We are a specialist maker of orthopaedic fixation, sold through medical dealers. Surgeons ask us for a motorised hexapod ring fixator that corrects a leg bone gradually without the patient turning struts by hand.

1. Correct length, angle, offset and rotation. From a ring spacing of 150 mm, give 40 mm of lengthening together with 10° of rotation without exchanging a strut.
2. Work against 300 N of tissue tension. Rate each strut at 300 N continuous and 480 N peak, at 0.15 mm/s. Normal use is 1 mm a day in up to 20 steps, with the patient at rest.
3. Carry a patient's whole weight, 850 N, and hold position without power. Play between the rings: under 1 mm.
4. After correction, drives and electronics come off and the frame stays on. The surgeon must be able to read each strut to 1 mm and adjust it by hand.
5. Clear a limb 160 mm across at the rings. Cables aside, nothing may stand more than 170 mm from the limb's axis or 70 mm above the upper ring.
6. Mass without cables: at most 2.4 kg.
7. Accept our M8 fixation hardware: holes on a 203 mm circle at 7.5° steps. Include clamps for two 1.8 mm bone wires tensioned to 1,200 N. Other bone fixings come from our range.
8. Whatever is fitted in theatre must stand one steam cycle at 134 °C.
9. It is worn day and night, also in the shower. Electronics and drives: IP67. A hand may lean on the controls with 100 N.
10. Power for a three-month treatment is carried on board, without charging.
11. The patient can stop all movement at once. Only the surgeon's computer, on a cable, releases a deliberate stop. A fault in that computer must not reach the patient.
12. Volume is 600 sets a year. This is a premium product; reliability comes before cost.
13. We have machining, moulding and assembly in house, and suppliers for castings, sheet metal, printing, rubber, springs, finishing and electronics.

## Design

**What the struts must carry**

1. **Geometry.** Strut ends lie on a 117 mm radius, 6.5° each side of three tabs, with the rings turned 60° to each other. At 147 mm between the rings, a strut is 150 mm from joint to joint and stands 38° off the ring's normal.
2. **Stroke.** From 150 mm spacing, 40 mm of lengthening with 10° of rotation needs √(112² + 161²) = 196 mm. I give 131 to 198 mm, a stroke of 67 mm.
3. **Body weight.** I let one pair of struts take all 850 N. At the shortest strut, 45° off the normal, that is 850/(2 × 0.70), or about 600 N each. At full reach, 196 mm long with 10° of rotation, it is 520 N. Tissue tension spreads over all six struts and adds about 300/(6 × 0.70) = 71 N, which the margins below cover.

**Where the motor goes**

4. **Beside the strut, not in line.** The tube takes 113 mm from gear cover to joint. A 48 mm gearmotor in line makes 161 mm, or 155 mm without the gears, and the strut must close to 131 mm. Beside the strut, the motor also lifts off while the screw stays loaded.
5. **Spur gears.** Two 40-tooth gears of module 0.5 give 20 mm centres. That leaves 20 − 8 − 6.5 = 5.5 mm between motor and tube for the walls. At 0.5 N m the tooth force is 50 N, about 90 MPa at the root of the 2.8 mm bronze gear.

**A screw that holds without power**

6. **M6 × 1 rod in a bronze nut.** A ball screw would run back under body weight and need a brake. This thread's lead angle is 3.4°, so it locks itself down to a friction of about 0.05. A sprung ball in the pinion's dimples adds a light detent.
7. **Rod size.** If the whole 198 mm were bare M6 rod, it would buckle at π²EI/L² = 1.2 kN, against 520 N. M5 would buckle at 620 N, which is too close.
8. **Torque.** For 300 N the motor needs (300 × 0.68 + 30)/0.88 + 50 = 316 N mm on a greased thread and 480 N mm on a dry one. It gives 500 N mm at 9 turns a minute, which is 0.15 mm/s.
9. **Bearings.** The nut's collar runs between two 8 × 14 × 4 mm thrust bearings, preloaded by a screwed cap. Body weight passes from rod to nut, bearing and tube, never through the plastic housing.
10. **Scale and key.** A pin through the rod runs in the tube's slots. It stops the rod turning, points at 1 mm ticks and meets the slot's ends as a stop. The housing's collar would cover it between 159 and 162 mm of strut length, so the collar has a 9 mm opening on the scale's side, which makes left and right housings. A laser writes the strut's length at each fifth tick, along the tube's round, as its flats have no room. A 5 mm key turns the pinion from below.

**Joints that swing and don't roll**

11. **Crossed pins, not balls.** A 10.6 mm ball on a 5.2 mm neck, held 15° past its equator, swings only 46°. The shortest strut already uses 45°. Forks and a pinned block allow 55°.
12. **Pins.** A 3 mm pin passes through a 5 mm one. At 600 N the small pin sees 600/(2 × 7.1) = 42 MPa in shear; soft 316 yields at about 118.
13. **Swivels.** Each ring fork turns with its bolt in a reamed hole. A wave washer under each lower bolt's head adds friction, because a strut free at both ends would roll under its motor's weight. Spanner flats on the fork keep the bolt's 4 N m out of the strut.

**Rings and wires**

14. **Milled 7075 rings.** They are 8 mm thick with a 186 mm bore. Steel rings of this shape would add about 0.95 kg to the pair and break the mass limit.
15. **Wire clamps.** The wire passes through the bolt and is pinched between its head and a grooved seat. At 10 N m an M8 nut gives about 6 kN, and two faces at a friction of 0.2 hold 2.5 kN. One pair of seats is higher, so the wires cross without touching.

**Two worlds: theatre and afterwards**

16. **Split at the motor.** Struts go through steam, so their housings are PPSU, their bushes acetal and their seals EPDM. Motor units and box are clipped on later and can be PC-ABS, which would soften at 134 °C.
17. **Motor unit.** A sprung hexagonal coupling gives way if it lands askew, so the motor seats at any shaft angle. The lead is potted, the shaft has an O-ring and the cap is welded.

**One box, one stop**

18. **Central box.** Six separate controllers would need six supplies and a link that carries the stop. One box has one battery and one switch that cuts the motor supply. It follows the ring's curve and stands 17 mm above it, so the cables can leave downwards.
19. **One motor at a time.** This holds the motor current to 0.14 A. The price is that struts move in turn, 0.05 mm apart at 20 steps a day.
20. **Cabling.** Two motors have their own six-core leads. The other four share two ten-core trunks, each ending in a splitter on a tab. A guide on the ring holds each trunk, and a holder carries its slack, as a free coil could catch and pull at the leg. The motors' leads still hang in loops that could do the same; they need clips on the struts, which aren't in the model yet.
21. **Sealing.** The lid squeezes a 2 mm foam gasket by 0.6 mm. Screws have O-rings, cables have grommets, and a membrane vents the cells.
22. **Data.** The computer's signals cross optocouplers, with a 4 mm gap in all copper.

**Making 600 sets**

- Rings: milled from plate and anodised.
- Forks and joint blocks, 30 a set: metal injection moulded in 316, then reamed; forks are tapped.
- Tubes, rods, nuts, bolts, retainers, large pins: turned, with milling or grinding where needed. Tubes are anodised, then marked by laser.
- Gears: hobbed. Gear covers: laser cut and counterbored.
- Housings, shells, box, mount, splitters and clips: injection moulded, for their snaps, sealing lips and weld ridges. Drafts are 0.5 to 1.5° on most walls. One mould makes left and right housings, with a changed insert.
- Stop button: moulded silicone. Gasket: laser-cut foam.
- Bought: gearmotors, thrust bearings, dowels, O-rings, screws, connectors, battery pack, data socket, bone wires.

**Assembly and service**

1. Build bearings, seals, retainer and gear on the nut. Run in the rod and add its guide.
2. Slide this into the tube, lock the retainer and press in the pointer pin.
3. Add the housing with its opening over the scale, detent, pinion and cover, then both joints.
4. Screw the gearmotor into its shell and plug in the lead. Fit the coupling, pot the lead, weld the cap and add the label.
5. Fit grommets, button and socket to the box from outside. Fill it from above, mate the plugs and close the lid. Pot and weld the splitters.
6. In theatre: bolt the struts between the rings and clamp the wires.
7. Afterwards: fit the mount, dock the box, clip on the splitters, guides and holders, drop in the motors and snap on their clips.
8. At each visit: grease the rods through the tubes' slots and on the bare thread below, with PFPE grease, which spares the EPDM seals.
9. When the correction is done, reverse step 7.

**Check against the brief**

| Need | Verdict |
|---|---|
| 40 mm with 10° | Met: 196 of 198 mm |
| Angle and offset | Possible, though the brief names no amounts: from 150 mm spacing, 10° of tilt takes 136 to 170 mm, 10 mm of offset 147 to 159 mm |
| 300 N at 0.15 mm/s | Met greased (316 of 500 N mm) at 9 V; the speed as the cells run down is to be worked out; to be tested dry, where 4% to spare is less than the doubt in the friction |
| 480 N peak | Met greased (455 of the 565 N mm that the current limit allows); missed dry, where that limit gives 365 N. The thread must stay greased, so the grease is renewed at each visit; that it outlasts the showers until the next is to be tested. If it doesn't, motor and current limit must be sized by the dry friction measured; at a guess of 0.3 they must give (480 × 1.16 + 30)/0.88 + 50 = 717 N mm |
| 850 N, held without power | Rod and pins sized for it; to be worked out for fatigue in walking and for the ring forks' bolts, whose 4.6 mm necks a slanting strut bends (600 × 0.71 × 14.5 = 6,200 N mm at the ring's face); whole frame to be tested |
| Play under 1 mm | To be tested; estimate 0.5 mm |
| Removable drives, hand adjustment | Met: the motors unclip, and at 300 N on a dry thread the key needs at most 0.48 N m |
| Scale read to 1 mm | Met over the whole stroke, with a figure at each fifth tick; the open collar's hold on the tube is to be tested |
| 160 mm limb | Met: 178 mm at the box mount's lugs, 186 mm in the rings |
| 170 mm out, 70 mm up | Met: 153 and 60 mm |
| 2.4 kg | To be weighed; estimate 2.1 kg |
| M8 hardware, 203 mm circle | Met at all 48 places with 8.2 mm holes; the master tab is marked as the only one without an outer hole. On the upper ring, six holes must stay free for the mount, guides and holders; a seventh lies between the mount's posts, and two more on each side lie under the box; these five take only low fittings while mount and box are on |
| Wire at 1,200 N | 2.5 kN calculated; to be tested |
| Steam at 134 °C | To be tested |
| IP67 | To be tested |
| 100 N on the box | To be tested; estimate 20 MPa in the mount's ribs |
| Three months' power | For a full stroke of all struts the motors take 0.75 h × 0.12 A = 0.09 of 1.5 Ah; the electronics may average 1.41 Ah/2,200 h = 0.64 mA, which is to be tested |
| Stop, release and isolation | To be tested. A press cuts the motors at once, but only one held for 1.1 s waits for the surgeon's computer. After a shorter one the controller may go on; please say whether that must latch too |
| Cost | Not costed |

Two trade-offs remain. The encoders only count, so the surgeon enters and checks the scale readings at each visit. Motor current is only a rough guide to strut force, because thread friction varies.

If the grease doesn't last, the 480 N need a stronger motor, which the model that follows doesn't have. Please hold its release until the 480 N are assured, the ring forks' bolts are worked out and the motors' leads have their clips.

design.py (build123d, millimetres) builds the pieces and their assembly, and ends with product, the parts list, where each made piece names the folder of its shop programs. Its other words: bodies: what moves as one, the first standing still; joins: how the copies of a body hold; joints: a tree, each at 0 in the pose drawn; stops: copies that meet at the end of a range; loops: pins that close a linkage; couples: gears, screws, belts and cables; followers: pushed along until they touch; springs: their two ends; cables: drawn only; order: each copy with the way it comes from, and how far; show: about six seconds of the product at work; carries: the load of its use; yearly: how many are made in a year; spec: the ratings, loads, sizes and flows of such a product; drives: what moves each axis; tools: tool points with their payload. Part 1 of 3:

FILE: design.py
"""Motorised hexapod ring fixator: two rings, six screw struts with clip-on motors, and a control box."""
import math
from functools import cache

from build123d import *


# Rings
RING_R, RING_BORE_R, RING_T, RING_EDGE = 112.5, 93, 8, 0.7
RING_GAP = 147  # face to face
HOLE_D, HOLE_R, HOLES, HOLE_EDGE = 8.2, 101.5, 48, 0.4  # for M8 fixator hardware
TAB_R, TAB_W, TAB_CORNER, TAB_BLEND, TABS = 127.5, 47, 4, 7, 3
STRUT_HOLE_D, STRUT_R, STRUT_ANGLE = 8, 117, 6.5
LOWER_MASTER, UPPER_MASTER = -30, -90
HOLE_STEP, TAB_STEP = 360 / HOLES, 360 / TABS

# Strut bolts and universal joints
LEAD_IN = 0.3  # at the mouths of bores
BOLT_AF, BOLT_HEAD = 12, 4
SWIVEL_PLAY, FACE_PLAY = 0.04, 0.05  # in the ring's hole, and on each of its faces
BOSS_D, BOSS_H = 7.8, 1.6  # a ring fork's pilot in the strut hole
WAVE_D, WAVE_BORE, WAVE_T = 16, 8.4, 0.5  # DIN 137 wave washer under each lower bolt
SWIVEL_L = RING_T + 2 * FACE_PLAY
SHOULDER_D, SHOULDER_L, LOWER_BOSS_H = STRUT_HOLE_D - SWIVEL_PLAY, SWIVEL_L - BOSS_H, BOSS_H + WAVE_T
ROD_D, ROD_PITCH = 6, 1  # M6
FORK_D, FORK_BASE, FORK_H, EYE_R, NECK_W, NECK_R = 14, 6, 14.5, 4, 5.2, 4
FORK_EDGE, ROD_FORK_EDGE = 0.3, 1.2
FORK_AF = 11  # a ring fork's flats, for an ISO 272 spanner
PELLET_D, PELLET_HOLE, PELLET_L, PELLET_Z = 2, 1.9, 2.5, 10.5  # the locking pellet in a strut bolt's thread
BLOCK_D, BLOCK_AF, EAR_GAP = 10.6, 8, 8.15
LARGE_HOLE, LARGE_PIN_D, LARGE_PIN_L = 5, 4.97, 13.6
LARGE_PIN_HOLE, PIN_SLOT_W, PIN_SLOT_DEPTH = 3.2, 1, 0.6
DOWEL_D, DOWEL_RUN, DOWEL_PRESS = 3, 3.04, 2.97  # ISO 2338 pin, and the holes in which it turns or is pressed
LOCK_NUT_AF, LOCK_NUT_H = 10, 3
JOINT_SWING = 55  # degrees each way from straight

# Strut; heights count from the gear cover's underside
TUBE_D, TUBE_AF, TUBE_BORE, TUBE_BORE_TOP, TUBE_PIVOT, TUBE_THROAT, THROAT_R = 13, 12, 9, 96, 113, 8, 2.2
THROAT_BEVEL_X, THROAT_BEVEL_ANGLE = 4.5, 45
SLOT_W, POINTER_Z, STROKE_IN, STROKE_OUT = 3.1, 71, 19, 48
POINTER_L, POINTER_EDGE = 11, 0.2  # it ends 0.5 under each flat of the tube
TICK_STEP, TICK_DEPTH, LONG_TICK = 1, 0.15, 5
GUIDE_D, GUIDE_L, GUIDE_PLAY, ROD_END_D, ROD_END_PAST = 8.8, 3, 0.1, 4.8, 4  # the rod's plain end passes the nut's thread
MOTOR_X, COVER_T, COVER_EDGE, COVER_SCREW_Y, DRAIN_X, DRAIN_D = 20, 2, 1, 9.3, 29.5, 1.5
MODULE, TEETH, GEAR_W, NUT_GEAR_W, BACKLASH, GEAR_PLAY = 0.5, 40, 3.5, 2.8, 0.06, 0.15
BEARING_BORE, BEARING_D, BEARING_H, RACE_T = 8, 14, 4, 1.2  # thrust ball bearing F8-14M
SLEEVE_D, COLLAR_D, COLLAR_T, KNURL_D, KNURL_DEPTH, ROD_ROOM = 7.98, 13, 1.2, 7.7, 0.1, 6.3
GEAR_BORE, GEAR_HUB_D, GEAR_HUB_H, GEAR_FLOOR, GEAR_RECESS_D = 7.65, 10, 1.6, 1.1, 12.2
HUB_WELL_D, HUB_WELL = 10.5, 0.8  # the cover's counterbore for the nut gear's hub
NUT_SEAL_CORD, GLAND_D, GLAND_H = 1, 9.64, 1.3  # an O-ring 8 x 1 at each end of the bearings: 17% of squeeze, 73% of fill
RETAINER_NOSE_D, RETAINER_NOSE_H = 11.6, 1.1  # it holds the lower seal, and reaches into the gear's recess
WEEP_D, WEEP_Z = 2, 18.9  # a hole through each flat drains the tube just above the upper seal
FOOT_D, FOOT_PITCH, FOOT_TOP, FOOT_BORE, FOOT_PILOT_D, FOOT_PILOT_L = 16, 0.5, 17.1, 14.05, 15.3, 1.2  # M16 x 0.5
RETAINER_D, RETAINER_L, RETAINER_LIP, RETAINER_BORE, RETAINER_GAP = 17.4, 6, 1, 8.05, 0.5
BUSH_BORE, BUSH_D, BUSH_FLANGE, FLANGE_T, BUSH_PRESS, HUB_D = 9, 11, 12.5, 0.8, 0.09, 8.86  # a bush's bore closes by its press
SOCKET_DRILL, SOCKET_AF, SOCKET_TOP, SOCKET_MOUTH = 5, 5.05, 5, 6.8  # the socket takes an ISO 2936 key of 5 mm
DETENT_R, DIMPLE_D, DIMPLES, BALL_D, SPRING_WIRE, SPRING_FREE, SPRING_TOP = 8.2, 1.8, 4, 2, 0.3, 6.2, 12.2  # a click of 3 N
GEAR_Z = COVER_T + FLANGE_T + GEAR_PLAY
GEAR_TOP = GEAR_Z + GEAR_W
BUSH_SEAT, RETAINER_Z = GEAR_TOP + GEAR_PLAY + FLANGE_T, GEAR_Z + NUT_GEAR_W + GEAR_PLAY
BEARING_Z = RETAINER_Z + RETAINER_LIP
FOOT_Z, COLLAR_Z = BEARING_Z + RETAINER_GAP, BEARING_Z + BEARING_H
THRUST_Z = COLLAR_Z + COLLAR_T + BEARING_H
GLAND_TOP, GEAR_WEB = THRUST_Z + GLAND_H, NUT_GEAR_W - RETAINER_NOSE_H
NUT_Z, NUT_TOP = GEAR_Z - GEAR_FLOOR, GLAND_TOP + 0.6
BALL_Z = GEAR_TOP - DIMPLE_D / 2 + BALL_D / math.sqrt(2)
SPRING_Z = BALL_Z + math.sqrt((BALL_D / 2) ** 2 - (BALL_D / 2 - SPRING_WIRE) ** 2)

# Gear housing and motor unit
DRAFT = 0.7
HOUSING_R, CUP_TOP, SPINE_X, SPINE_TOP, SPINE_COLLAR, SPINE_EDGE = 13, 18.5, 7, 62, 3, 0.8
SCALE_GAP = 9  # the collar's opening over the scale
POCKET_R, POCKET_TOP, CUP_R, CUP_FLOOR = 10.9, 6.8, 10.05, 9.4
SPINE_FRONT, SPINE_BLEND, SPINE_STEP, PANEL_W, PANEL_DEPTH, FLUSH_D, FLUSH_X = 18.8, 2, 15.5, 8.5, 0.6, 1.6, -9.4
CLIP_Z, CLIP_W, CLIP_T, CLIP_END, CLIP_BEVEL, CATCH_X, CATCH = 47.6, 10.4, 1.6, 11, 0.6, 13, 0.8
NOSE_Z, NOSE_R, MOTOR_Z = 13.5, 9.9, 17
BACK_X, BACK_HALF, FLANK_X, FLANK_HALF = 10, 8.5, 19, 11.2
WAIST_R, WAIST_FROM, WAIST_TO, WAIST_X = 10.6, 20.5, 45, 22
HEAD_X, HEAD_HALF, HEAD_EDGE, HEAD_TOP, HEAD_BEVEL, HEAD_BLEND = 8, 10.5, 72.5, 75, 2, 2
NIPPLE_Z, NIPPLE_D, NIPPLE_Y, LABEL_INSET, LABEL_BACK, LABEL_T = 67.5, 10.5, 20.5, 3, 0.8, 0.2
CAP_T, CAP_PLAY, CAP_LEDGE, HEAD_ROOM_Z = 2.2, 0.1, 1, 63.5  # the welded cap under the label
RIDGE_H, RIDGE_W, RIDGE_TIP = 0.35, 0.6, 0.05  # an ultrasonic weld's energy director, of 76 degrees
WELL_D, WELL_L = 5.8, 8  # the potting's well in the nipple
MOTOR_D, MOTOR_L, PILOT_D, SHAFT_D, SHAFT_L, FACE_HOLES = 16, 48, 7, 3, 9, 11  # 16 mm gearmotor
DRIVE_PIN_D, DRIVE_PIN_L, DRIVE_PIN_Z, DRIVE_PIN_PRESS, DRIVE_SLOT_W = 1.2, 6, 9.2, 0.005, 1.25  # ISO 2338 pin across the motor's shaft
COUPLING_D, COUPLING_AF, COUPLING_TIP, COUPLING_FLOOR, COUPLING_Z, COUPLING_TOP = 6.5, 4.94, 2.5, 3.2, 5.2, 10.7
COUPLING_BORE, COUPLING_VENT, COUPLING_TRAVEL, PUSH_D, PUSH_WIRE, PUSH_FREE = 3.05, 1.5, 2.6, 2.8, 0.25, 6.3
LEAD_D, TRUNK_D, CORE_D, BUNDLE_T = 4, 4.5, 0.8, 1.6
GRIP, NECK_OVER = 0.2, 0.3  # a grommet's bore is under its cable and its neck over its hole: 10 to 25% of squeeze
SEAL_Z = MOTOR_Z - 1.8  # O-ring 3 x 1 on the motor's shaft
ENCODER_Y = -4  # face of the encoder's board; it stands back from the nipple, so that the plug is mated inside the head

# Control box; heights count from its underside, and it lies toward -y of the ring's axis
BOX_LIFT, BOX_R, BOX_BACK_R, BOX_SPAN, BOX_CORNER = 17, 152.8, 96, 26, 21
BOX_SEAM, BOX_H, BOX_EDGE, BOX_WALL, BOX_DRAFT = 34.2, 43, 8, 2.4, 1
GROOVE_IN, GROOVE_W, GROOVE_WALL, LIP_IN, LIP_H = 1.1, 1.6, 1.2, 1.25, 1  # the lid's groove and the base's lip, from the skin inward
GASKET_W, GASKET_T, GASKET_SQUEEZE = 1.5, 2, 0.6
GASKET_IN, GASKET_Z = GROOVE_IN + (GROOVE_W - GASKET_W) / 2, BOX_SEAM + LIP_H - GASKET_SQUEEZE
STOP_Z, STOP_W, STOP_H, STOP_BEZEL = 24.3, 21.5, 12.5, 1.7
STOP_NECK, STOP_LIP, STOP_LIP_T, KEY_BACK, NECK_SQUEEZE, PLUNGER_D, PLUNGER_GAP = 1.1, 0.8, 1, 0.8, 0.25, 3, 0.35
FRAME_WALL, FRAME_FRONT, FRAME_PLAY, SWITCH_WAY_W, SWITCH_WAY = 1, 1, 0.1, 6, 0.4
BRACE_X, BRACE_W, BRACE_L, BRACE_Z = 8.5, 1.4, 9, 25.2  # the lid's two ribs behind the button's frame
VENT, VENT_D, MEMBRANE_D, MEMBRANE_T = (32.5, -120.5), 3, 7, 0.3
PORT_Z, PORT_W, PORT_H, PORT_Y, SOCKET_W, SOCKET_H, CONTACT_PITCH = 8.5, 19, 9, -143, 15, 6, 2.54
LAMP_Y, LAMP_STEP, PIPE_D, PIPE_TIP, PIPE_Z = -113.5, 15.5, 3, 2, 24.6
BOARD_Z, BOARD_T, BOARD_INSET = 21.6, 1.6, 5
CELL_D, CELL_L, CELLS, BATTERY_Y, BATTERY_Z, BATTERY_PLAY, FOAM_T = 17, 35, 3, -119, 2.9, 0.3, 2  # CR123A cells
PLUG_PITCH, HEADER_D, HEADER_H, MATED_H, LEAD_WAYS, TRUNK_WAYS = 1.25, 4.25, 4.05, 7.3, 6, 10  # JST GH
BATTERY_HEADER, DATA_HEADER, WIRE_GAP = (-19.5, -140.5), (38, -135.5), 3.85  # wires pass the board's edge so far inside the skin
BOX_SCREWS = [(side * x, y) for x, y in ((46, -134), (31.5, -101)) for side in (-1, 1)]
BOX_SCREW_D, BOX_SCREW_L, BOX_SCREW_COLLAR, SCREW_BOSS_D = 2.9, 13, 7.5, 11.2  # DIN 968
LEAD_EXIT, TRUNK_EXIT, GROMMET_D, GROMMET_H, GROMMET_TOP = (43.5, -120.5), (36.5, -111), 11, 4.3, 4.2
GROMMET_HOLE = 8.5  # a plug passes it endwise
STUD_X, STUD_Y, STUD_D, STUD_L, STUD_SLOT, MOUNT_T = 31.5, -130, 4, 4, 4.4, 3.8
KEY, KEY_D, KEY_H = (20, -138), 3, 2  # a pip under the box: turned the wrong way round, the box stands on it and can't dock
RIB_W, RIB_DEPTH, RIB_END = 3, 11, -138
POST_D, POST_SCREW, POST_PITCH, THUMB_NUT_D, THUMB_NUT_H, THUMB_NUT_TOP = 12, 5, 0.8, 11.5, 7, 10
LATCH_Y, LATCH_W, LATCH_H, BARB_Y, BARB_H = -143, 13.5, 8, -137, 1.2

# Splitters, guides and holders; x points outward from a hole of the ring, z counts from the ring's top
SPLIT_BACK, SPLIT_SEAM, SPLIT_FRONT, SPLIT_W, SPLIT_BOTTOM, SPLIT_TOP, SPLIT_WALL = 10.8, 14.5, 27, 27, -4.5, 21, 2
SPLIT_CABLE_X, SPLIT_TRUNK_Z, SPLIT_LEAD_Y, SPLIT_NOTCH, RELIEF_HOLE, RELIEF_L = 20.8, 14.5, 8.5, 3.5, 6, 9
SPLIT_STEP, SPLIT_WELD, SPLIT_PLAY = 1, 13.5, 0.1  # the body's lip starts so far inside the skin, and rises to the weld
LEAD_INSIDE, TRUNK_INSIDE, POTTING_X = 9.5, 8, SPLIT_WELD + 0.5  # how far the jackets reach into the resin, and its level
RAIL_X, RAIL_ROOT, RAIL_TIP, RAIL_FOOT, RAIL_STOP, RAIL_TOP, SPLIT_CLIP_W = 8.6, 6, 8.6, 2, 10, 18, 11
RAIL_LEAD, SPLIT_BARB_W, SPLIT_BARB, CHANNEL_TOP = 0.7, 5, 0.8, 14.5
PEG_D, PEG_BARB, PEG_SLIT, PEG_PLAY, GUIDE_SLIT = 8.1, 0.7, 5, 0.15, 4.4
GUIDE_FOOT, GUIDE_EYE_Z, GUIDE_W, GUIDE_AT = 14, 7.8, 5, 9 * HOLE_STEP
HOLDER_W, HOLDER_X, HOLDER_TOP, HOLDER_WALL, HOLDER_PIP, HOLDER_AT = 9.5, 22.5, 16.5, 1.8, 0.85, 5 * HOLE_STEP

# Bone wires; one lies a diameter higher so that they can cross
WIRE_D, WIRE_LOW, WIRE_PAST, WIRE_CURL, WIRE_CURL_ANGLE = 1.8, 5.8, 8, 8.5, 160
WIRE_HIGH = WIRE_LOW + WIRE_D + 0.05
WIRE_HEAD_D, WIRE_HEAD_H, WIRE_BOLT_D, WIRE_BOLT_L, WIRE_THREAD, WIRE_GROOVE, WIRE_PROUD = 15, 5.3, 8, 26.7, 14, 2, 0.2
HEAD_GROOVE = 0.3  # the wire lies so deep in the bolt's head
HEAD_OVER_WIRE = WIRE_D / 2 - HEAD_GROOVE
WIRE_PITCH, WIRE_NUT_AF, WIRE_NUT_H = 1.25, 13, 6.8  # M8 nuts, which clamp the wires
WIRE_SPAN, WIRE_STARTS = 23 * HOLE_STEP, (52.5, -45)  # the bolts of one wire stand 23 holes apart

LOWER_Z = BOLT_HEAD + FACE_PLAY + WAVE_T
UPPER_Z = LOWER_Z + RING_T + RING_GAP
UPPER_TOP = UPPER_Z + RING_T
STRUT_L = math.hypot(2 * STRUT_R * math.sin(math.radians(TAB_STEP / 4 - STRUT_ANGLE)), RING_GAP - 2 * (FORK_H + FACE_PLAY))
DRIVE_Z = STRUT_L - TUBE_PIVOT  # from the lower joint to the gear cover
ROD_Z = FORK_H - FORK_BASE
POINTER_AT = DRIVE_Z + POINTER_Z - ROD_Z  # along the rod
ROD_L, ROD_SHOULDER = POINTER_AT + ROD_END_PAST, POINTER_AT - DOWEL_D / 2 - GUIDE_PLAY - GUIDE_L
ROLL = {1: 18, 2: -12, 3: 22, 4: -15, 5: 18, 6: -8}  # how far each strut is swivelled from facing straight out

BELOW = (Align.CENTER, Align.CENTER, Align.MAX)
ABOVE = (Align.CENTER, Align.CENTER, Align.MIN)
CUT, KEEP, ASIDE = Mode.SUBTRACT, Mode.INTERSECT, Mode.PRIVATE


def polar(r, angle):
    return r * math.cos(math.radians(angle)), r * math.sin(math.radians(angle))


def lean(length, angle=DRAFT):
    return length * math.tan(math.radians(angle))


def outline(points, plane=Plane.XY):
    """A sketch through corners (u, v) or (u, v, radius)."""
    area = sum(a[0] * b[1] - a[1] * b[0] for a, b in zip(points, points[1:] + points[:1]))
    with BuildSketch(plane) as sketch:
        Polygon(*[p[:2] for p in (points if area > 0 else points[::-1])], align=None)
        for u, v, radius in (p for p in points if len(p) > 2):
            fillet(sketch.vertices().sort_by_distance((u, v, 0))[0], radius)
    return sketch.sketch


def both_sides(half):
    """The corners of an outline that is symmetric about v = 0, from those on one side."""
    return half + [(p[0], -p[1], *p[2:]) for p in half[::-1] if p[1]]


def pad(plane, width, height, corner, at=(0, 0)):
    with BuildSketch(plane) as sketch:
        with Locations(at):
            RectangleRounded(width, height, corner)
    return sketch.sketch


def disc(plane, d, *places):
    with BuildSketch(plane) as sketch:
        with Locations(*(places or [(0, 0)])):
            Circle(d / 2)
    return sketch.sketch


def hexagon(plane, across):
    with BuildSketch(plane) as sketch:
        RegularPolygon(across / 2, 6, major_radius=False)
    return sketch.sketch


def level(z):
    return Plane.XY.offset(z)


def turned(profile):
    """A body of revolution about z from corners (radius, z)."""
    with BuildPart() as body:
        revolve(outline(profile, Plane.XZ), Axis.Z)
    return body.part


def sleeve(d, bore, z0, z1, edge=0.2):
    """The profile of a plain round piece with its edges broken; a bore has its lead-in at z1."""
    r, b = d / 2, bore / 2
    inside = [(b + LEAD_IN, z1), (b, z1 - LEAD_IN), (b, z0)] if bore else [(0, z1), (0, z0)]
    return [(r - edge, z0), (r, z0 + edge), (r, z1 - edge), (r - edge, z1), *inside]


def mouth(d, z, down=1):
    """The lead-in chamfer of a bore that runs down (or up, with -1) from z."""
    return turned([(0, z), (d / 2 + LEAD_IN, z), (0, z - down * (d / 2 + LEAD_IN))])


def weld_ridge(plan, root, way):
    """An energy director along plan(height, inset). It is drawn as moulded, sunk in the face that it melts into."""
    with BuildPart() as ridge:
        for side, mode in ((-1, Mode.ADD), (1, CUT)):
            loft([plan(root, side * RIDGE_W / 2), plan(root + way * RIDGE_H, side * RIDGE_TIP / 2)], ruled=True, mode=mode)
    return ridge.part


def pin_hole(plane, d, rim, cored=0):
    """A hole along the plane's normal with a lead-in at each end, so far from the middle; a mould leaves it under size by cored."""
    r, start = (d - cored) / 2, rim - LEAD_IN - cored / 2
    half = [(0, rim + 1), (d / 2 + LEAD_IN + 1, rim + 1), (r, start)]
    return plane.location * turned(half + [(u, -v) for u, v in half[::-1]])


# ---------------------------------------------------------------- rings and joints

@cache
def ring_outline():
    with BuildSketch() as plan:
        with PolarLocations(0, TABS):
            Rectangle(2 * TAB_R, TAB_W, align=(Align.MIN, Align.CENTER))
        Circle(TAB_R, mode=KEEP)
        Circle(RING_R)
        for radius, blend in ((TAB_R, TAB_CORNER), (RING_R, TAB_BLEND)):
            fillet([v for v in plan.vertices() if abs(math.hypot(v.X, v.Y) - radius) < 1e-4 and
                    any(abs(abs(Vector(v).dot(Vector(*polar(1, 90 + k * TAB_STEP)))) - TAB_W / 2) < 1e-4 for k in range(TABS))], blend)
    return plan.sketch


# The master tab is the one without an outer hole
FIXING_HOLES = [polar(HOLE_R, k * HOLE_STEP) for k in range(HOLES)] + [polar(STRUT_R, k * TAB_STEP) for k in range(1, TABS)]
STRUT_HOLES = [polar(STRUT_R, k * TAB_STEP + side * STRUT_ANGLE) for k in range(TABS) for side in (-1, 1)]


def make_ring():
    with BuildPart() as ring:
        extrude(ring_outline(), RING_T)
        Cylinder(RING_BORE_R, RING_T, align=ABOVE, mode=CUT)
        chamfer(ring.edges().group_by(Axis.Z)[0] + ring.edges().group_by(Axis.Z)[-1], RING_EDGE)
        for d, places in ((HOLE_D, FIXING_HOLES), (STRUT_HOLE_D, STRUT_HOLES)):
            r, e = d / 2, HOLE_EDGE
            hole = turned([(0, 0), (r + e, 0), (r, e), (r, RING_T - e), (r + e, RING_T), (0, RING_T)])
            with Locations(*places):
                add(hole, mode=CUT)
    return ring.part


BOLT_TIP, BOLT_THREAD, BOLT_NECK = SWIVEL_L + FORK_BASE - 0.1, SHOULDER_L + 1.5, 4.6
BOLT_PROFILE = [(0, -BOLT_HEAD), (BOLT_AF / 2, -BOLT_HEAD), (BOLT_AF / 2 + 1, 0.6 - BOLT_HEAD), (BOLT_AF / 2 + 1, 0), (SHOULDER_D / 2, 0),
                (SHOULDER_D / 2, SHOULDER_L), (BOLT_NECK / 2, SHOULDER_L), (BOLT_NECK / 2, BOLT_THREAD), (ROD_D / 2, BOLT_THREAD),
                (ROD_D / 2, BOLT_TIP - 0.7), (ROD_D / 2 - 0.7, BOLT_TIP), (0, BOLT_TIP)]
PELLET_SEAT = Plane.XZ.shift_origin((0, 0, PELLET_Z)).offset(math.sqrt(ROD_D ** 2 - PELLET_D ** 2) / 2 - PELLET_L)


def make_strut_bolt():
    """The fork's pilot seats on the shoulder, so bolt and fork swivel together in the ring. It is tightened to 4 N m against a spanner
    on the fork's flats, so no torque passes into the strut."""
    with BuildPart() as bolt:
        add(turned(BOLT_PROFILE))
        extrude(hexagon(level(-BOLT_HEAD), BOLT_AF), BOLT_HEAD + BOLT_TIP, mode=KEEP)
        r = PELLET_HOLE / 2
        add(PELLET_SEAT.location * turned([(0, -lean(r, 31)), (r, 0), (r, ROD_D), (0, ROD_D)]), mode=CUT)
    return bolt.part


def make_lock_pellet():
    """Bought: the fork's thread cuts 0.35 into it, and it keeps the bolt from working loose."""
    return turned(sleeve(PELLET_D, 0, 0, PELLET_L))


def eye_outline(pivot, half, bottom):
    """An ear seen along its pin: a round eye on a neck that flares into the full width."""
    scoop = (NECK_W / 2 + NECK_R, pivot - math.sqrt((EYE_R + NECK_R) ** 2 - (NECK_W / 2 + NECK_R) ** 2))
    touch = Vector(0, pivot) + (Vector(scoop) - Vector(0, pivot)) * (EYE_R / (EYE_R + NECK_R))
    foot = scoop[1] - NECK_R
    with BuildSketch() as ear:
        with BuildLine():
            Polyline((0, bottom), (half, bottom), (half, foot), (scoop[0], foot))
            ThreePointArc((scoop[0], foot), (NECK_W / 2, scoop[1]), touch)
            RadiusArc(touch, (0, pivot + EYE_R), -EYE_R)
            mirror(about=Plane.YZ)
        make_face()
    return ear.sketch


def fork_gap():
    """The room between a fork's ears, with draft, down to the bevelled base; its corners are round."""
    root, tip = (EAR_GAP / 2 + lean(z - FORK_H, 0.55) for z in (0, FORK_H + 2 * EYE_R))
    with BuildPart() as gap:
        extrude(outline([(-root, 0), (root, 0), (tip, FORK_H + 2 * EYE_R), (-tip, FORK_H + 2 * EYE_R)], Plane.XZ), FORK_D, both=True)
        base = [(-FORK_D, -1), (FORK_D, -1), (FORK_D, 3.5), (7, 3.5), (4.5, FORK_BASE), (-4.5, FORK_BASE), (-7, 3.5), (-FORK_D, 3.5)]
        extrude(outline(base, Plane.YZ), FORK_D, both=True, mode=CUT)
        fillet([edge for edge in gap.edges() if abs(edge.center().X) > 1 and abs(edge.center().Y) < FORK_D - 1 and edge.center().Z < FORK_BASE + 1], 0.5)
    return gap.part


def fork(pin, boss, edge, thread=ROD_D, cored=0):
    """A fork with a pilot stands on a ring, and has spanner flats on its open sides."""
    with BuildPart() as body:
        Cylinder(FORK_D / 2, FORK_H + EYE_R + 1, align=ABOVE)
        chamfer(body.edges().sort_by(Axis.Z)[0], edge)
        extrude(Plane.YZ * eye_outline(FORK_H, FORK_D, -1), FORK_D, both=True, mode=KEEP)
        add(fork_gap(), mode=CUT)
        add(pin_hole(Plane.YZ.shift_origin((0, 0, FORK_H)), pin, math.sqrt(FORK_D ** 2 - pin ** 2) / 2, cored), mode=CUT)
        if boss:
            add(turned([(0, -boss), (BOSS_D / 2 - 0.15, -boss), (BOSS_D / 2, LEAD_IN - boss), (BOSS_D / 2, 0), (0, 0)]))
            drafted = FORK_AF / 2 - lean(FORK_D, 0.55)
            extrude(outline(both_sides([(-FORK_D, drafted), (0, FORK_AF / 2), (FORK_D, drafted)])), 2 * FORK_H, both=True, mode=KEEP)
        extrude(disc(level(-boss), thread - cored), boss + FORK_BASE + 1, mode=CUT)
    return body.part


def make_large_pin_fork():
    return fork(LARGE_HOLE, BOSS_H, FORK_EDGE)


def make_small_pin_fork():
    """Its pilot is longer by the wave washer, which draws it onto the ring: it neither floats nor lets the strut roll."""
    return fork(DOWEL_RUN, LOWER_BOSS_H, FORK_EDGE)


def make_rod_fork():
    return fork(LARGE_HOLE, 0, ROD_FORK_EDGE)


def make_joint_block(cored=0):
    with BuildPart() as block:
        Sphere(BLOCK_D / 2, rotation=(0, 90, 0))
        Box(BLOCK_AF, BLOCK_AF, 2 * BLOCK_D, mode=KEEP)
        add(pin_hole(Plane.YZ, LARGE_HOLE, BLOCK_AF / 2, cored), mode=CUT)
        add(pin_hole(Plane.XZ, DOWEL_PRESS, BLOCK_AF / 2, cored), mode=CUT)
    return block.part


LARGE_PIN_PROFILE = sleeve(LARGE_PIN_D, 0, -LARGE_PIN_L / 2, LARGE_PIN_L / 2, 0.3)


def make_large_pin():
    """The small pin passes through it and locks it in the block. A blade in the slot turns the cross hole into line."""
    with BuildPart() as pin:
        add(turned(LARGE_PIN_PROFILE))
        add(pin_hole(Plane.XZ, LARGE_PIN_HOLE, LARGE_PIN_D / 2), mode=CUT)
        with Locations((0, 0, LARGE_PIN_L / 2)):
            Box(PIN_SLOT_W, 2 * LARGE_PIN_D, PIN_SLOT_DEPTH, align=BELOW, mode=CUT)
    return pin.part


# ---------------------------------------------------------------- screw drive

ROD_END = [(ROD_END_D / 2 - 0.5, ROD_L), (ROD_END_D / 2, ROD_L - 0.5), (ROD_END_D / 2, ROD_SHOULDER), (ROD_D / 2 - 0.2, ROD_SHOULDER),
           (ROD_D / 2, ROD_SHOULDER - 0.2)]


def make_rod():
    """Threaded M6 up to its shoulder. The plain end is under the thread's core of 4.92, so the nut runs on over it."""
    with BuildPart() as rod:
        add(turned([(0, ROD_L), *ROD_END, (ROD_D / 2, 0.5), (ROD_D / 2 - 0.5, 0), (0, 0)]))
        add(pin_hole(Plane.XZ.shift_origin((0, 0, POINTER_AT)), DOWEL_PRESS, ROD_END_D / 2), mode=CUT)
    return rod.part


def make_pointer_pin():
    """A stepped punch that stops on the tube's flat presses it to the middle. With the rod's float of 0.15 it stays 0.4 clear of the housing,
    and bears on 0.9 of each slot's wall."""
    return turned(sleeve(DOWEL_D, 0, -POINTER_L / 2, POINTER_L / 2, POINTER_EDGE))


GUIDE_BORE = ROD_END_D + GUIDE_PLAY
GUIDE_PROFILE = sleeve(GUIDE_D, GUIDE_BORE, 0, GUIDE_L, 0.3)


def make_rod_guide():
    """It lies between the rod's shoulder and the pointer pin."""
    return turned(GUIDE_PROFILE)


TUBE_END = TUBE_PIVOT + EYE_R
FOOT_THREAD = (FOOT_Z + FOOT_PILOT_L, RETAINER_Z + RETAINER_L + 1)
SLOT_ENDS = (POINTER_Z - STROKE_OUT, POINTER_Z + STROKE_IN)
LENGTHS = range(math.ceil(STRUT_L - STROKE_IN), math.floor(STRUT_L + STROKE_OUT) + 1)  # whole millimetres from joint to joint
TICKS, LONG_TICKS = ([POINTER_Z + STRUT_L - length for length in LENGTHS if length % step == 0] for step in (TICK_STEP, LONG_TICK))
TUBE_OUTSIDE = [(FOOT_PILOT_D / 2, FOOT_Z), (FOOT_PILOT_D / 2, FOOT_THREAD[0] - 0.35), (FOOT_D / 2, FOOT_THREAD[0]), (FOOT_D / 2, FOOT_TOP),
                (TUBE_D / 2, FOOT_TOP), (TUBE_D / 2, TUBE_END + 0.5)]
TUBE_INSIDE = [(0, TUBE_BORE_TOP + lean(TUBE_BORE / 2, 20)), (TUBE_BORE / 2, TUBE_BORE_TOP), (TUBE_BORE / 2, GLAND_TOP), (GLAND_D / 2, GLAND_TOP),
               (GLAND_D / 2, THRUST_Z + LEAD_IN), (GLAND_D / 2 + LEAD_IN, THRUST_Z), (FOOT_BORE / 2, THRUST_Z), (FOOT_BORE / 2, FOOT_Z + LEAD_IN),
               (FOOT_BORE / 2 + LEAD_IN, FOOT_Z)]


def tube_ear(half):
    """The tube's end seen along its pin, with a bevel on each side of the throat."""
    throat = TUBE_PIVOT - TUBE_THROAT
    with BuildSketch() as ear:
        add(eye_outline(TUBE_PIVOT, half, 0))
        for side in (-1, 1):
            corner = [(THROAT_BEVEL_X - 1, throat + lean(1, THROAT_BEVEL_ANGLE)), (2 * half, throat - lean(2 * half - THROAT_BEVEL_X, THROAT_BEVEL_ANGLE)),
                      (2 * half, throat + 1)]
            add(outline([(side * u, v) for u, v in corner]), mode=CUT)
    return ear.sketch


def make_strut_tube():
    with BuildPart() as tube:
        add(turned(TUBE_OUTSIDE + [(0, TUBE_END + 0.5)] + TUBE_INSIDE))
        with Locations((0, TUBE_AF / 2 + 1, FOOT_TOP), (0, -TUBE_AF / 2 - 1, FOOT_TOP)):
            Box(TUBE_D, 2, TUBE_END, align=ABOVE, mode=CUT)
        extrude(Plane.XZ * tube_ear(FOOT_D), FOOT_D, both=True, mode=KEEP)
        extrude(pad(Plane.YZ, EAR_GAP, 4 * TUBE_THROAT, THROAT_R, (0, TUBE_PIVOT + TUBE_THROAT)), FOOT_D, both=True, mode=CUT)
        with BuildSketch(Plane.XZ):
            with Locations((0, sum(SLOT_ENDS) / 2)):
                SlotCenterToCenter(STROKE_IN + STROKE_OUT, SLOT_W, rotation=90)
        extrude(amount=FOOT_D, both=True, mode=CUT)
        add(pin_hole(Plane.XZ.shift_origin((0, 0, TUBE_PIVOT)), DOWEL_RUN, TUBE_AF / 2), mode=CUT)
        extrude(disc(Plane.XZ, WEEP_D, (0, WEEP_Z)), FOOT_D, both=True, mode=CUT)
        # The scale: a tick each millimetre on one side of the slot, each fifth on both. Beside each fifth, a laser writes the strut's length
        # along the tube's round, 1.6 high
        flat = TUBE_AF / 2
        tick = outline([(flat - TICK_DEPTH, 0), (flat + TICK_DEPTH, 2 * TICK_DEPTH), (flat + TICK_DEPTH, -2 * TICK_DEPTH)], Plane.YZ)
        for marks, way in ((TICKS, 1), (LONG_TICKS, -1)):
            groove = extrude(tick, way * TUBE_D / 2, mode=ASIDE)
            with Locations(*[(0, 0, z) for z in marks]):
                add(groove, mode=CUT)
    return tube.part


NUT_THREAD = RETAINER_Z
NUT_OUTSIDE = [(KNURL_D / 2 - 0.2, NUT_Z), (KNURL_D / 2, NUT_Z + 0.2), (KNURL_D / 2, GEAR_Z + GEAR_WEB), (SLEEVE_D / 2, RETAINER_Z - RETAINER_NOSE_H + 0.1),
               (SLEEVE_D / 2, COLLAR_Z), (COLLAR_D / 2, COLLAR_Z), (COLLAR_D / 2, COLLAR_Z + COLLAR_T), (SLEEVE_D / 2, COLLAR_Z + COLLAR_T),
               (SLEEVE_D / 2, NUT_TOP - 0.3), (SLEEVE_D / 2 - 0.3, NUT_TOP)]


def make_drive_nut():
    """Tapped M6, with its collar between the thrust bearings and a seal on each sleeve. The knurl's crests rise to 7.9, and so pass bearing,
    seal and retainer."""
    with BuildPart() as nut:
        add(turned(NUT_OUTSIDE + [(ROD_D / 2, NUT_TOP), (ROD_D / 2, NUT_THREAD), (ROD_ROOM / 2, NUT_THREAD), (ROD_ROOM / 2, NUT_Z)]))
    return nut.part


RETAINER_CORE, RETAINER_THREAD = FOOT_D - FOOT_PITCH, RETAINER_LIP + 2 * FOOT_PITCH
RETAINER_OUTSIDE = [(RETAINER_D / 2, 0), *sleeve(RETAINER_D, 0, 0, RETAINER_L)[2:4]]
RETAINER_INSIDE = [(RETAINER_CORE / 2, RETAINER_LIP), (GLAND_D / 2 + LEAD_IN, RETAINER_LIP), (GLAND_D / 2, RETAINER_LIP - LEAD_IN),
                   (GLAND_D / 2, RETAINER_LIP - GLAND_H), (RETAINER_BORE / 2, RETAINER_LIP - GLAND_H)]


def make_nut_retainer():
    """A knurled cap on the tube's foot. Set to 0.15 N m, it preloads the bearings with 100 N; locker holds and seals its thread, and so shuts
    them in their grease. Its bore carries the gear's side load."""
    nose = [(RETAINER_BORE / 2, -RETAINER_NOSE_H), (RETAINER_NOSE_D / 2, -RETAINER_NOSE_H), (RETAINER_NOSE_D / 2, 0)]
    return turned(RETAINER_OUTSIDE + [(FOOT_D / 2, RETAINER_L), (FOOT_D / 2, RETAINER_THREAD), (RETAINER_CORE / 2, RETAINER_THREAD)] + RETAINER_INSIDE + nose)


def make_thrust_bearing():
    """Bought: the housing washer, and the ring of caged balls."""
    inner, outer, balls = BEARING_BORE / 2 + 0.1, BEARING_D / 2, BEARING_H - RACE_T
    return turned([(inner, 0), (outer, 0, 0.2), (outer, RACE_T), (outer - 0.5, RACE_T), (outer - 0.5, balls, 0.7), (inner + 0.4, balls, 0.7),
                   (inner + 0.4, RACE_T), (inner, RACE_T)])


def make_thrust_race():
    """Bought with it: the shaft washer."""
    return turned(sleeve(BEARING_D - 0.2, BEARING_BORE, BEARING_H - RACE_T, BEARING_H))


@cache
def gear_outline():
    """Involute teeth of 20 degrees, the first on +x."""
    pitch_r = MODULE * TEETH / 2
    base_r, root_r, tip_r = pitch_r * math.cos(math.radians(20)), pitch_r - 1.25 * MODULE, pitch_r + MODULE

    def half(r):
        involute = lambda a: math.tan(a) - a
        return math.degrees((math.pi * MODULE / 2 - BACKLASH) / (2 * pitch_r) + involute(math.radians(20)) - involute(math.acos(min(base_r / r, 1))))

    with BuildSketch() as gear:
        with BuildLine():
            for k in range(TEETH):
                mid = k * 360 / TEETH
                for side in (-1, 1):
                    ThreePointArc(*[polar(r, mid + side * half(r)) for r in (root_r, pitch_r, tip_r)])
                RadiusArc(polar(tip_r, mid - half(tip_r)), polar(tip_r, mid + half(tip_r)), -tip_r)
                RadiusArc(polar(root_r, mid + half(root_r)), polar(root_r, mid + 360 / TEETH - half(root_r)), -root_r)
        make_face()
    return gear.sketch


def make_nut_gear():
    """It is pressed on until the floor of its bore meets the nut's end. Its hub holds the housing down by the cover."""
    with BuildPart() as gear:
        extrude(gear_outline(), NUT_GEAR_W)
        Cylinder(GEAR_HUB_D / 2, GEAR_HUB_H, align=BELOW)
        Hole(ROD_ROOM / 2)
        extrude(disc(level(-GEAR_FLOOR), GEAR_BORE), NUT_GEAR_W, mode=CUT)
        extrude(disc(level(GEAR_WEB), GEAR_RECESS_D), NUT_GEAR_W, mode=CUT)
        add(mouth(GEAR_BORE, GEAR_WEB), mode=CUT)
    return gear.part


PINION_HUBS, HUB_EDGE = (0.3 - GEAR_Z, CUP_FLOOR - 0.6 - GEAR_Z), 0.3
PINION_TURN = 180 / TEETH  # a gap faces the nut gear
DIMPLE_PLACES = [polar(DETENT_R, k * 360 / DIMPLES - PINION_TURN) for k in range(DIMPLES)]


def make_pinion():
    """The motor's coupling enters the hexagon from above, a 5 mm key that slips at 1 N m from below. Four clicks a millimetre."""
    with BuildPart() as pinion:
        extrude(gear_outline(), GEAR_W)
        add(turned(sleeve(HUB_D, 0, *PINION_HUBS, HUB_EDGE)))
        extrude(hexagon(Plane.XY, SOCKET_AF), 2 * GEAR_TOP, both=True, mode=CUT)
        extrude(disc(level(SOCKET_TOP - GEAR_Z), SOCKET_MOUTH), GEAR_TOP, mode=CUT)
        add(mouth(SOCKET_MOUTH, PINION_HUBS[1]), mode=CUT)
        with Locations(*[(x, y, GEAR_W) for x, y in DIMPLE_PLACES]):
            Cone(0, DIMPLE_D / 2, DIMPLE_D / 2, align=BELOW, mode=CUT)
    return pinion.part


BUSH_R = (BUSH_D + BUSH_PRESS) / 2
BUSH_PROFILE = [(BUSH_FLANGE / 2, 0), (BUSH_FLANGE / 2, FLANGE_T), (BUSH_R, FLANGE_T), (BUSH_R, FLANGE_T + COVER_T - 0.4),
                (BUSH_R - LEAD_IN, FLANGE_T + COVER_T - 0.1), (BUSH_BORE / 2, FLANGE_T + COVER_T - 0.1), (BUSH_BORE / 2, 0)]


def make_pinion_bush():
    return turned(BUSH_PROFILE)


def coil(d, wire, length):
    with BuildPart() as spring:
        Cylinder(d / 2, length, align=ABOVE)
        Hole(d / 2 - wire)
    return spring.part


def make_detent_spring():
    return coil(BALL_D, SPRING_WIRE, SPRING_TOP - SPRING_Z)


COVER_SCREWS = [(MOTOR_X / 2, side * COVER_SCREW_Y) for side in (-1, 1)]
COVER_ROD_HOLE, COVER_SCREW_HOLE, COVER_SINK = 6.6, 2.7, 5.1


def housing_plan(z, r=HOUSING_R):
    with BuildSketch(level(z)) as plan:
        with Locations((MOTOR_X / 2, 0)):
            SlotCenterToCenter(MOTOR_X, 2 * r)
    return plan.sketch


def make_gear_cover():
    with BuildPart() as cover:
        extrude(housing_plan(0), COVER_T)
        fillet(cover.edges().group_by(Axis.Z)[0], COVER_EDGE)
        Hole(COVER_ROD_HOLE / 2)
        extrude(disc(level(COVER_T), HUB_WELL_D), -HUB_WELL, mode=CUT)
        with Locations((MOTOR_X, 0)):
            Hole(BUSH_D / 2)
            add(mouth(BUSH_D, 0, -1), mode=CUT)
        with Locations((DRAIN_X, 0)):
            Hole(DRAIN_D / 2)
        with Locations(*[Pos(x, y) * Rot(X=180) for x, y in COVER_SCREWS]):
            CounterSinkHole(COVER_SCREW_HOLE / 2, COVER_SINK / 2, counter_sink_angle=90)
    return cover.part


def tube_hole(z, play):
    with BuildSketch(level(z)) as hole:
        Circle(TUBE_D / 2 + play)
        Rectangle(2 * TUBE_D, TUBE_AF + 2 * play, mode=KEEP)
    return hole.sketch


@cache
def housing_top_room():
    """Cup, cradle and all that lies in front of the spine."""
    far, high = MOTOR_X + 2 * HOUSING_R, SPINE_TOP + 1
    with BuildPart() as room:
        add(turned([(0, CUP_FLOOR), (CUP_R - 0.1, CUP_FLOOR), (CUP_R, CUP_TOP - 0.4), (CUP_R + 0.4, CUP_TOP), (0, CUP_TOP)]).moved(Pos(MOTOR_X, 0)))
        with Locations((BACK_X - 0.1, 0)):
            Box(2, CUP_R, 2 * high, align=(Align.MAX, Align.CENTER, Align.CENTER), mode=CUT)
        extrude(disc(level(CUP_FLOOR), 5.2, (MOTOR_X + DETENT_R + 0.3, 0)), NOSE_Z - 0.2 - CUP_FLOOR, taper=1, mode=CUT)  # boss over the detent
        extrude(disc(level(CUP_FLOOR), RETAINER_D + 3.2), NOSE_Z - 0.2 - CUP_FLOOR, taper=1, mode=CUT)  # wall round the retainer
        cradle = [(BACK_X - 0.1, BACK_HALF + 0.1, 1.2), (FLANK_X + 3, FLANK_HALF + 1)]
        extrude(outline(both_sides(cradle), level(CUP_TOP)), high - CUP_TOP, taper=-0.55)
        front = [(far, CUP_TOP), (SPINE_FRONT, CUP_TOP, SPINE_BLEND), (SPINE_FRONT - 0.4, CLIP_Z - 0.1), (SPINE_STEP, CLIP_Z - 0.1),
                 (SPINE_STEP - 0.2, high), (far, high)]
        extrude(outline(front, Plane.XZ), 2 * HOUSING_R, both=True)
        extrude(tube_hole(SPINE_TOP - 2 * SPINE_COLLAR, 0.1), 2 * SPINE_COLLAR + 1)
    return room.part


@cache
def housing_bottom_room(seat=BUSH_D):
    """The gears' pocket, the room for the tube's foot, and the seats of bush, detent and screws."""
    with BuildPart() as room:
        for x in (0, MOTOR_X):
            extrude(disc(level(COVER_T), 2 * POCKET_R, (x, 0)), POCKET_TOP - COVER_T, taper=DRAFT)
        for d, top in ((RETAINER_D, RETAINER_Z + RETAINER_L + 0.3), (FOOT_D, FOOT_TOP)):
            with BuildSketch(level(POCKET_TOP)):
                Circle(POCKET_R - 0.3)
                with Locations((d / 2 + 0.35, 0)):
                    Rectangle(POCKET_R, 2 * POCKET_R, align=(Align.MIN, Align.CENTER), mode=CUT)
            extrude(amount=top - POCKET_TOP, taper=DRAFT)
        extrude(tube_hole(FOOT_TOP, 0.05), CUP_TOP + 1.5 - FOOT_TOP)
        extrude(disc(level(POCKET_TOP), BUSH_FLANGE + 0.2, (MOTOR_X, 0)), BUSH_SEAT - POCKET_TOP)
        extrude(disc(level(POCKET_TOP), seat, (MOTOR_X, 0)), CUP_FLOOR - POCKET_TOP)
        extrude(disc(level(POCKET_TOP), BALL_D + 0.2, (MOTOR_X + DETENT_R, 0)), SPRING_TOP - POCKET_TOP, taper=0.55)
        extrude(disc(level(FOOT_TOP - 1), FLUSH_D, (FLUSH_X, 0)), CUP_TOP + 1 - FOOT_TOP)  # flushing hole
        extrude(disc(level(COVER_T), 2.15, *COVER_SCREWS), 12, taper=0.55)
    return room.part


def gear_housing(scale, seat=BUSH_D):
    """Its collar is open over the tube's scale, which faces +y (scale 1) or -y."""
    with BuildPart() as housing:
        extrude(housing_plan(COVER_T), SPINE_TOP - COVER_T)
        fillet(housing.edges().group_by(Axis.Z)[-1], SPINE_EDGE)
        under = SPINE_TOP - SPINE_COLLAR
        for plane in (Plane.XZ, Plane.XZ.reverse()):
            s, grow = plane.y_dir.Z, lean(HOUSING_R + 1)
            window = [(-2 * HOUSING_R, CUP_TOP - grow), (SPINE_X + grow, CUP_TOP - grow, 1), (SPINE_X + grow, under + grow, 2.5),
                      (-2 * HOUSING_R, under + grow)]
            extrude(outline([(p[0], s * p[1], *p[2:]) for p in window], plane.offset(-HOUSING_R - 1)), HOUSING_R + 1, taper=DRAFT, mode=CUT)
        for side in (-1, 1):
            face = Plane((0, side * HOUSING_R, 0), x_dir=(1, 0, 0), z_dir=(0, -1, 0))
            middle = CLIP_Z + CLIP_W / 2
            extrude(pad(face, 20, CLIP_W + 0.2, 2, (CATCH_X + 5.3, middle)), side * (CLIP_T + 0.05), mode=CUT)  # bed of the clip
            extrude(outline([(CATCH_X - 4.7, CLIP_Z - 0.1, 2), (CATCH_X, CLIP_Z - 0.1), (CATCH_X, CLIP_Z + CLIP_W + 0.1),
                             (CATCH_X - 4.7, CLIP_Z + CLIP_W + 0.1, 2)], face),
                    side * (CLIP_T + CATCH + 0.1), mode=CUT)  # its catch
            extrude(pad(face, PANEL_W, CLIP_Z - CUP_TOP - 1.5, 0.3, (SPINE_X + 1.3 + PANEL_W / 2, (CLIP_Z + CUP_TOP) / 2 - 1)), side * PANEL_DEPTH, mode=CUT)
        add(housing_top_room(), mode=CUT)
        add(housing_bottom_room(seat), mode=CUT)
        near, far = SCALE_GAP / 2, SCALE_GAP / 2 + lean(HOUSING_R + 1)
        gap = [(-near, 0), (near, 0), (far, scale * (HOUSING_R + 1)), (-far, scale * (HOUSING_R + 1))]
        extrude(outline(gap, level(under - 1)), SPINE_COLLAR + 2, mode=CUT)
    return housing.part


def make_gear_housing_right(seat=BUSH_D):
    return gear_housing(1, seat)


def make_gear_housing_left(seat=BUSH_D):
    return gear_housing(-1, seat)


# ---------------------------------------------------------------- motor unit, about the motor's axis

GROOVE_R = HOUSING_R - CLIP_T - 0.05
HEAD_Z, HEAD_BACK_Z = CLIP_Z + CLIP_W + 0.1, SPINE_TOP + 0.2
CAP_Z = HEAD_TOP - LABEL_T - CAP_T
SHELL_BORE = (MOTOR_D / 2 + 0.15, MOTOR_D / 2 + 0.15 + lean(HEAD_ROOM_Z - MOTOR_Z, 0.55))


def shell_section(z, r):
    """Round in front; behind, the keyed back that lies in the housing's cradle."""
    back, flank = BACK_X - MOTOR_X, FLANK_X - MOTOR_X
    with BuildSketch(level(z)) as section:
        Circle(r)
        with Locations((flank, 0)):
            Rectangle(2 * r, 2 * r, align=(Align.MAX, Align.CENTER), mode=CUT)
        add(outline(both_sides([(back, 0), (back + 0.15, BACK_HALF, 1.5), (flank, FLANK_HALF)])))
    return section.sketch


def shield(z, inset, longer=0, crown=0):
    """The head's plan: round in front, flat toward the strut, or crowned there for draft."""
    back = HEAD_X - MOTOR_X - longer
    corner = Vector(back + crown, HEAD_HALF)
    touch = math.degrees(math.atan2(corner.Y, corner.X) - math.acos(HOUSING_R / corner.length))
    with BuildSketch(level(z)) as plan:
        with BuildLine():
            ThreePointArc(polar(HOUSING_R, -touch), (HOUSING_R, 0), polar(HOUSING_R, touch))
            Polyline(polar(HOUSING_R, touch), corner, *([(back, 0)] if crown else []), (corner.X, -corner.Y), polar(HOUSING_R, -touch))
        make_face()
        if inset:
            offset(amount=-inset)
        fillet([v for v in plan.vertices() if v.X < back / 2 and abs(v.Y) > 1], max(1.5 - inset / 4, 0.5))
    return plan.sketch


def label_plan(z, inset=0):
    return shield(z, LABEL_INSET + inset, LABEL_BACK)

@cache
def shell_room():
    """From the nose up: the seal's gland, the motor's bore, the plug's room and the cap's seat."""
    seal, floor = SEAL_Z + 0.7, SEAL_Z - 0.6
    with BuildPart() as room:
        add(turned([(0, NOSE_Z), (1.7, NOSE_Z), (1.7, floor), (2.3, floor), (2.3, seal), (PILOT_D / 2 + 0.05, seal), (PILOT_D / 2 + 0.05, MOTOR_Z),
                    (SHELL_BORE[0], MOTOR_Z), (SHELL_BORE[1], HEAD_ROOM_Z), (0, HEAD_ROOM_Z)]))
        extrude(label_plan(CAP_Z, CAP_LEDGE), HEAD_ROOM_Z - CAP_Z, taper=0.55)
        extrude(label_plan(CAP_Z, -CAP_PLAY), HEAD_TOP - CAP_Z)
    return room.part


WELL = [(WELL_D / 2, NIPPLE_Y), (WELL_D / 2 - lean(WELL_L), NIPPLE_Y - WELL_L + 0.8), (LEAD_D / 2, NIPPLE_Y - WELL_L)]


def along_nipple(side):
    return Pos(0, 0, NIPPLE_Z) * Rot(X=-90 * side)


def nipple_bore(side):
    return along_nipple(side) * turned([(0, NIPPLE_Y), *WELL, (LEAD_D / 2, 8), (0, 8)])


def make_lead_potting():
    """Bought: resin that seals the lead and takes a pull on it."""
    return turned([(LEAD_D / 2, NIPPLE_Y), *WELL])


def shell_head():
    """The shell above the clip; its back steps over the housing's spine."""
    step, reach = SPINE_STEP + 0.3 - MOTOR_X, HOUSING_R + 3
    with BuildPart() as head:
        loft([shield(HEAD_Z, 0, 0, 0.15), shield(HEAD_EDGE, 0.2, 0, 0.15), shield(HEAD_TOP, HEAD_BEVEL, LABEL_BACK, 0.15)], ruled=True)
        fillet(head.edges().filter_by(lambda edge: abs(edge.center().Z - HEAD_EDGE) < 0.01), HEAD_BLEND)
        add(turned([(GROOVE_R - 1, HEAD_Z), (reach, HEAD_Z), (reach, HEAD_Z + 0.5)]), mode=CUT)
        notch = outline([(step, HEAD_Z - 1), (step, HEAD_BACK_Z), (-reach, HEAD_BACK_Z), (-reach, HEAD_Z - 1)], Plane.XZ)
        extrude(notch, reach, both=True, taper=-DRAFT, mode=CUT)
    return head.part


FACE_SCREWS = [(0, side * FACE_HOLES / 2) for side in (-1, 1)]


def motor_shell(side):
    """One moulding from nose to head, open only under the label. The lead leaves by a nipple toward +y (side 1) or -y.
    It is potted in the nipple's well; the close bore behind it dams the resin."""
    shoulder, flank = CUP_TOP + 0.05, FLANK_X - MOTOR_X
    with BuildPart() as shell:
        extrude(shell_section(shoulder, HOUSING_R), CLIP_Z - shoulder)
        add(turned([(0, shoulder), (NOSE_R, shoulder), (HOUSING_R + 1, shoulder + 0.3), (HOUSING_R + 1, CLIP_Z - 0.4), (GROOVE_R - 2, CLIP_Z),
                    (0, CLIP_Z)]), mode=KEEP)
        # The corner that lies in the blend of spine and cup
        blend = [(flank - 1, shoulder - 1), (flank + 5, shoulder - 1), (flank + 5, shoulder), (flank, shoulder, SPINE_BLEND + 0.2),
                 (flank - 0.1, shoulder + 5), (flank - 1, shoulder + 5)]
        for y in (FLANK_HALF, -HOUSING_R):
            extrude(outline(blend, Plane.XZ.offset(y)), HOUSING_R - FLANK_HALF, mode=CUT)
        extrude(shell_section(CLIP_Z - 1, GROOVE_R), HEAD_ROOM_Z - CLIP_Z + 1)
        add(turned([(0, NOSE_Z), (NOSE_R - 0.5, NOSE_Z), (NOSE_R, NOSE_Z + 0.5), (NOSE_R, shoulder), (0, shoulder)]))
        add(shell_head())
        r = NIPPLE_D / 2
        add(along_nipple(side) * turned([(0, 8), (r + 0.9, 8), (r + 0.9, 12.6, 1), (r, 13.8, 2), (r - 0.3, NIPPLE_Y, 1.8), (0, NIPPLE_Y)]))
        # Finger waist
        deep = HOUSING_R + 1 - WAIST_R
        waist = turned([(HOUSING_R + 1, WAIST_FROM - 1), (WAIST_R, WAIST_FROM - 1 + deep, 3), (WAIST_R, WAIST_TO + 1 - deep, 3), (HOUSING_R + 1, WAIST_TO + 1)])
        start = WAIST_X - MOTOR_X
        add(waist & extrude(outline(both_sides([(start + 4, 0), (start + 3, 8), (start - 0.5, 15), (20, 15)])), CLIP_Z, mode=ASIDE), mode=CUT)
        add(shell_room(), mode=CUT)
        add(nipple_bore(side), mode=CUT)
        with Locations(*[Pos(x, y, NOSE_Z) * Rot(X=180) for x, y in FACE_SCREWS]):
            CounterSinkHole(1.1, 2.3, MOTOR_Z - NOSE_Z, counter_sink_angle=90)
    return shell.part


def make_motor_shell_right():
    return motor_shell(1)


def make_motor_shell_left():
    return motor_shell(-1)


def make_motor_cap():
    """Its ridge is welded to the shell's ledge by a horn on its top, 2.2 from the seam. The melt fills the play round it, and the label hides it."""
    with BuildPart() as cap:
        extrude(label_plan(0), CAP_T)
        add(weld_ridge(lambda z, inset: label_plan(z, CAP_LEDGE / 2 + inset), 0, -1))
    return cap.part


def make_motor_label():
    with BuildPart() as label:
        extrude(label_plan(0), LABEL_T)
    return label.part


def make_motor_clip():
    """It lies in the motor's groove and hooks into the spine, and so holds the motor both ways. A hook lifts at 4 N."""
    inner, catch, end = HOUSING_R - CLIP_T, CATCH_X - 0.2 - MOTOR_X, CLIP_END - MOTOR_X
    with BuildSketch() as plan:
        Circle(HOUSING_R)
        Circle(inner, mode=CUT)
        Rectangle(2 * HOUSING_R, 4 * HOUSING_R, align=(Align.MAX, Align.CENTER), mode=CUT)
        for s in (-1, 1):
            add(outline([(0, s * inner), (0, s * HOUSING_R), (catch, s * HOUSING_R), (end, s * (HOUSING_R - CLIP_BEVEL)), (end, s * (inner + 0.2)),
                         (catch - 0.4, s * (inner - CATCH)), (catch, s * (inner - CATCH)), (catch, s * inner)]))
    with BuildPart() as clip:
        extrude(plan.sketch, CLIP_W / 2, both=True, taper=DRAFT)
    return clip.part


COUPLING_OUTSIDE = [(COUPLING_AF / 2 - 0.3, COUPLING_TIP), (2.9, COUPLING_TIP + 0.4), (2.9, COUPLING_Z), (COUPLING_D / 2, COUPLING_Z),
                    (COUPLING_D / 2, COUPLING_TOP - 0.2), (COUPLING_D / 2 - 0.2, COUPLING_TOP)]
SHAFT_END = MOTOR_Z - SHAFT_L


def make_coupling():
    """It slides on the motor's shaft and is driven by the pin in its slot. If its hexagon lands askew on the pinion's, it gives way,
    so that the motor seats, and springs in within a sixth of a turn."""
    with BuildPart() as coupling:
        add(turned([(0, COUPLING_TIP)] + COUPLING_OUTSIDE + [(0, COUPLING_TOP)]))
        with BuildSketch(level(COUPLING_Z)):
            Circle(COUPLING_D)
            RegularPolygon(COUPLING_AF / 2, 6, major_radius=False, mode=CUT)
        extrude(amount=-COUPLING_Z, mode=CUT)
        Hole(COUPLING_VENT / 2)
        extrude(disc(level(COUPLING_FLOOR), COUPLING_BORE), COUPLING_TOP, mode=CUT)
        add(mouth(COUPLING_BORE, COUPLING_TOP), mode=CUT)
        with BuildSketch(Plane.XZ):
            with Locations((0, DRIVE_PIN_Z - COUPLING_TRAVEL / 2)):
                SlotOverall(COUPLING_TRAVEL + DRIVE_PIN_D, DRIVE_SLOT_W, rotation=90)
        extrude(amount=COUPLING_D, both=True, mode=CUT)
    return coupling.part


def make_coupling_spring():
    return coil(PUSH_D, PUSH_WIRE, SHAFT_END - COUPLING_FLOOR)


def make_gearmotor():
    """Bought: gearhead, motor, and the encoder with its upright board."""
    with BuildPart() as motor:
        Cylinder(MOTOR_D / 2, MOTOR_L, align=ABOVE)
        Cylinder(PILOT_D / 2, 1, align=BELOW)
        extrude(pad(level(MOTOR_L), 12, 1, 0.2, (0, ENCODER_Y - 0.5)), NIPPLE_Z + 2.5 - MOTOR_Z - MOTOR_L)
        extrude(disc(level(-1), SHAFT_D + 0.04), 7, mode=CUT)
        extrude(disc(Plane.XY, 2, *FACE_SCREWS), 3.5, mode=CUT)
    return motor.part


def make_gearmotor_shaft():
    """The pin is pressed across it with 140 N while the coupling lies in a V-block, which spares the gearhead."""
    with BuildPart() as shaft:
        add(turned(sleeve(SHAFT_D - 0.02, 0, -SHAFT_L, 5.98, 0.1)))
        extrude(disc(Plane.XZ, DRIVE_PIN_D - DRIVE_PIN_PRESS, (0, DRIVE_PIN_Z - MOTOR_Z)), SHAFT_D, both=True, mode=CUT)
    return shaft.part


# ---------------------------------------------------------------- control box

def box_plan(z, inset=0):
    """A sector concentric with the ring, with round corners."""
    with BuildSketch(level(z)) as plan:
        Circle(BOX_R - inset)
        Circle(BOX_BACK_R + inset, mode=CUT)
        apex = -inset / math.sin(math.radians(BOX_SPAN))
        add(outline([(0, apex), *[(side * lean(200, BOX_SPAN), apex - 200) for side in (-1, 1)]]), mode=KEEP)
        fillet(plan.vertices(), BOX_CORNER - inset)
    return plan.sketch
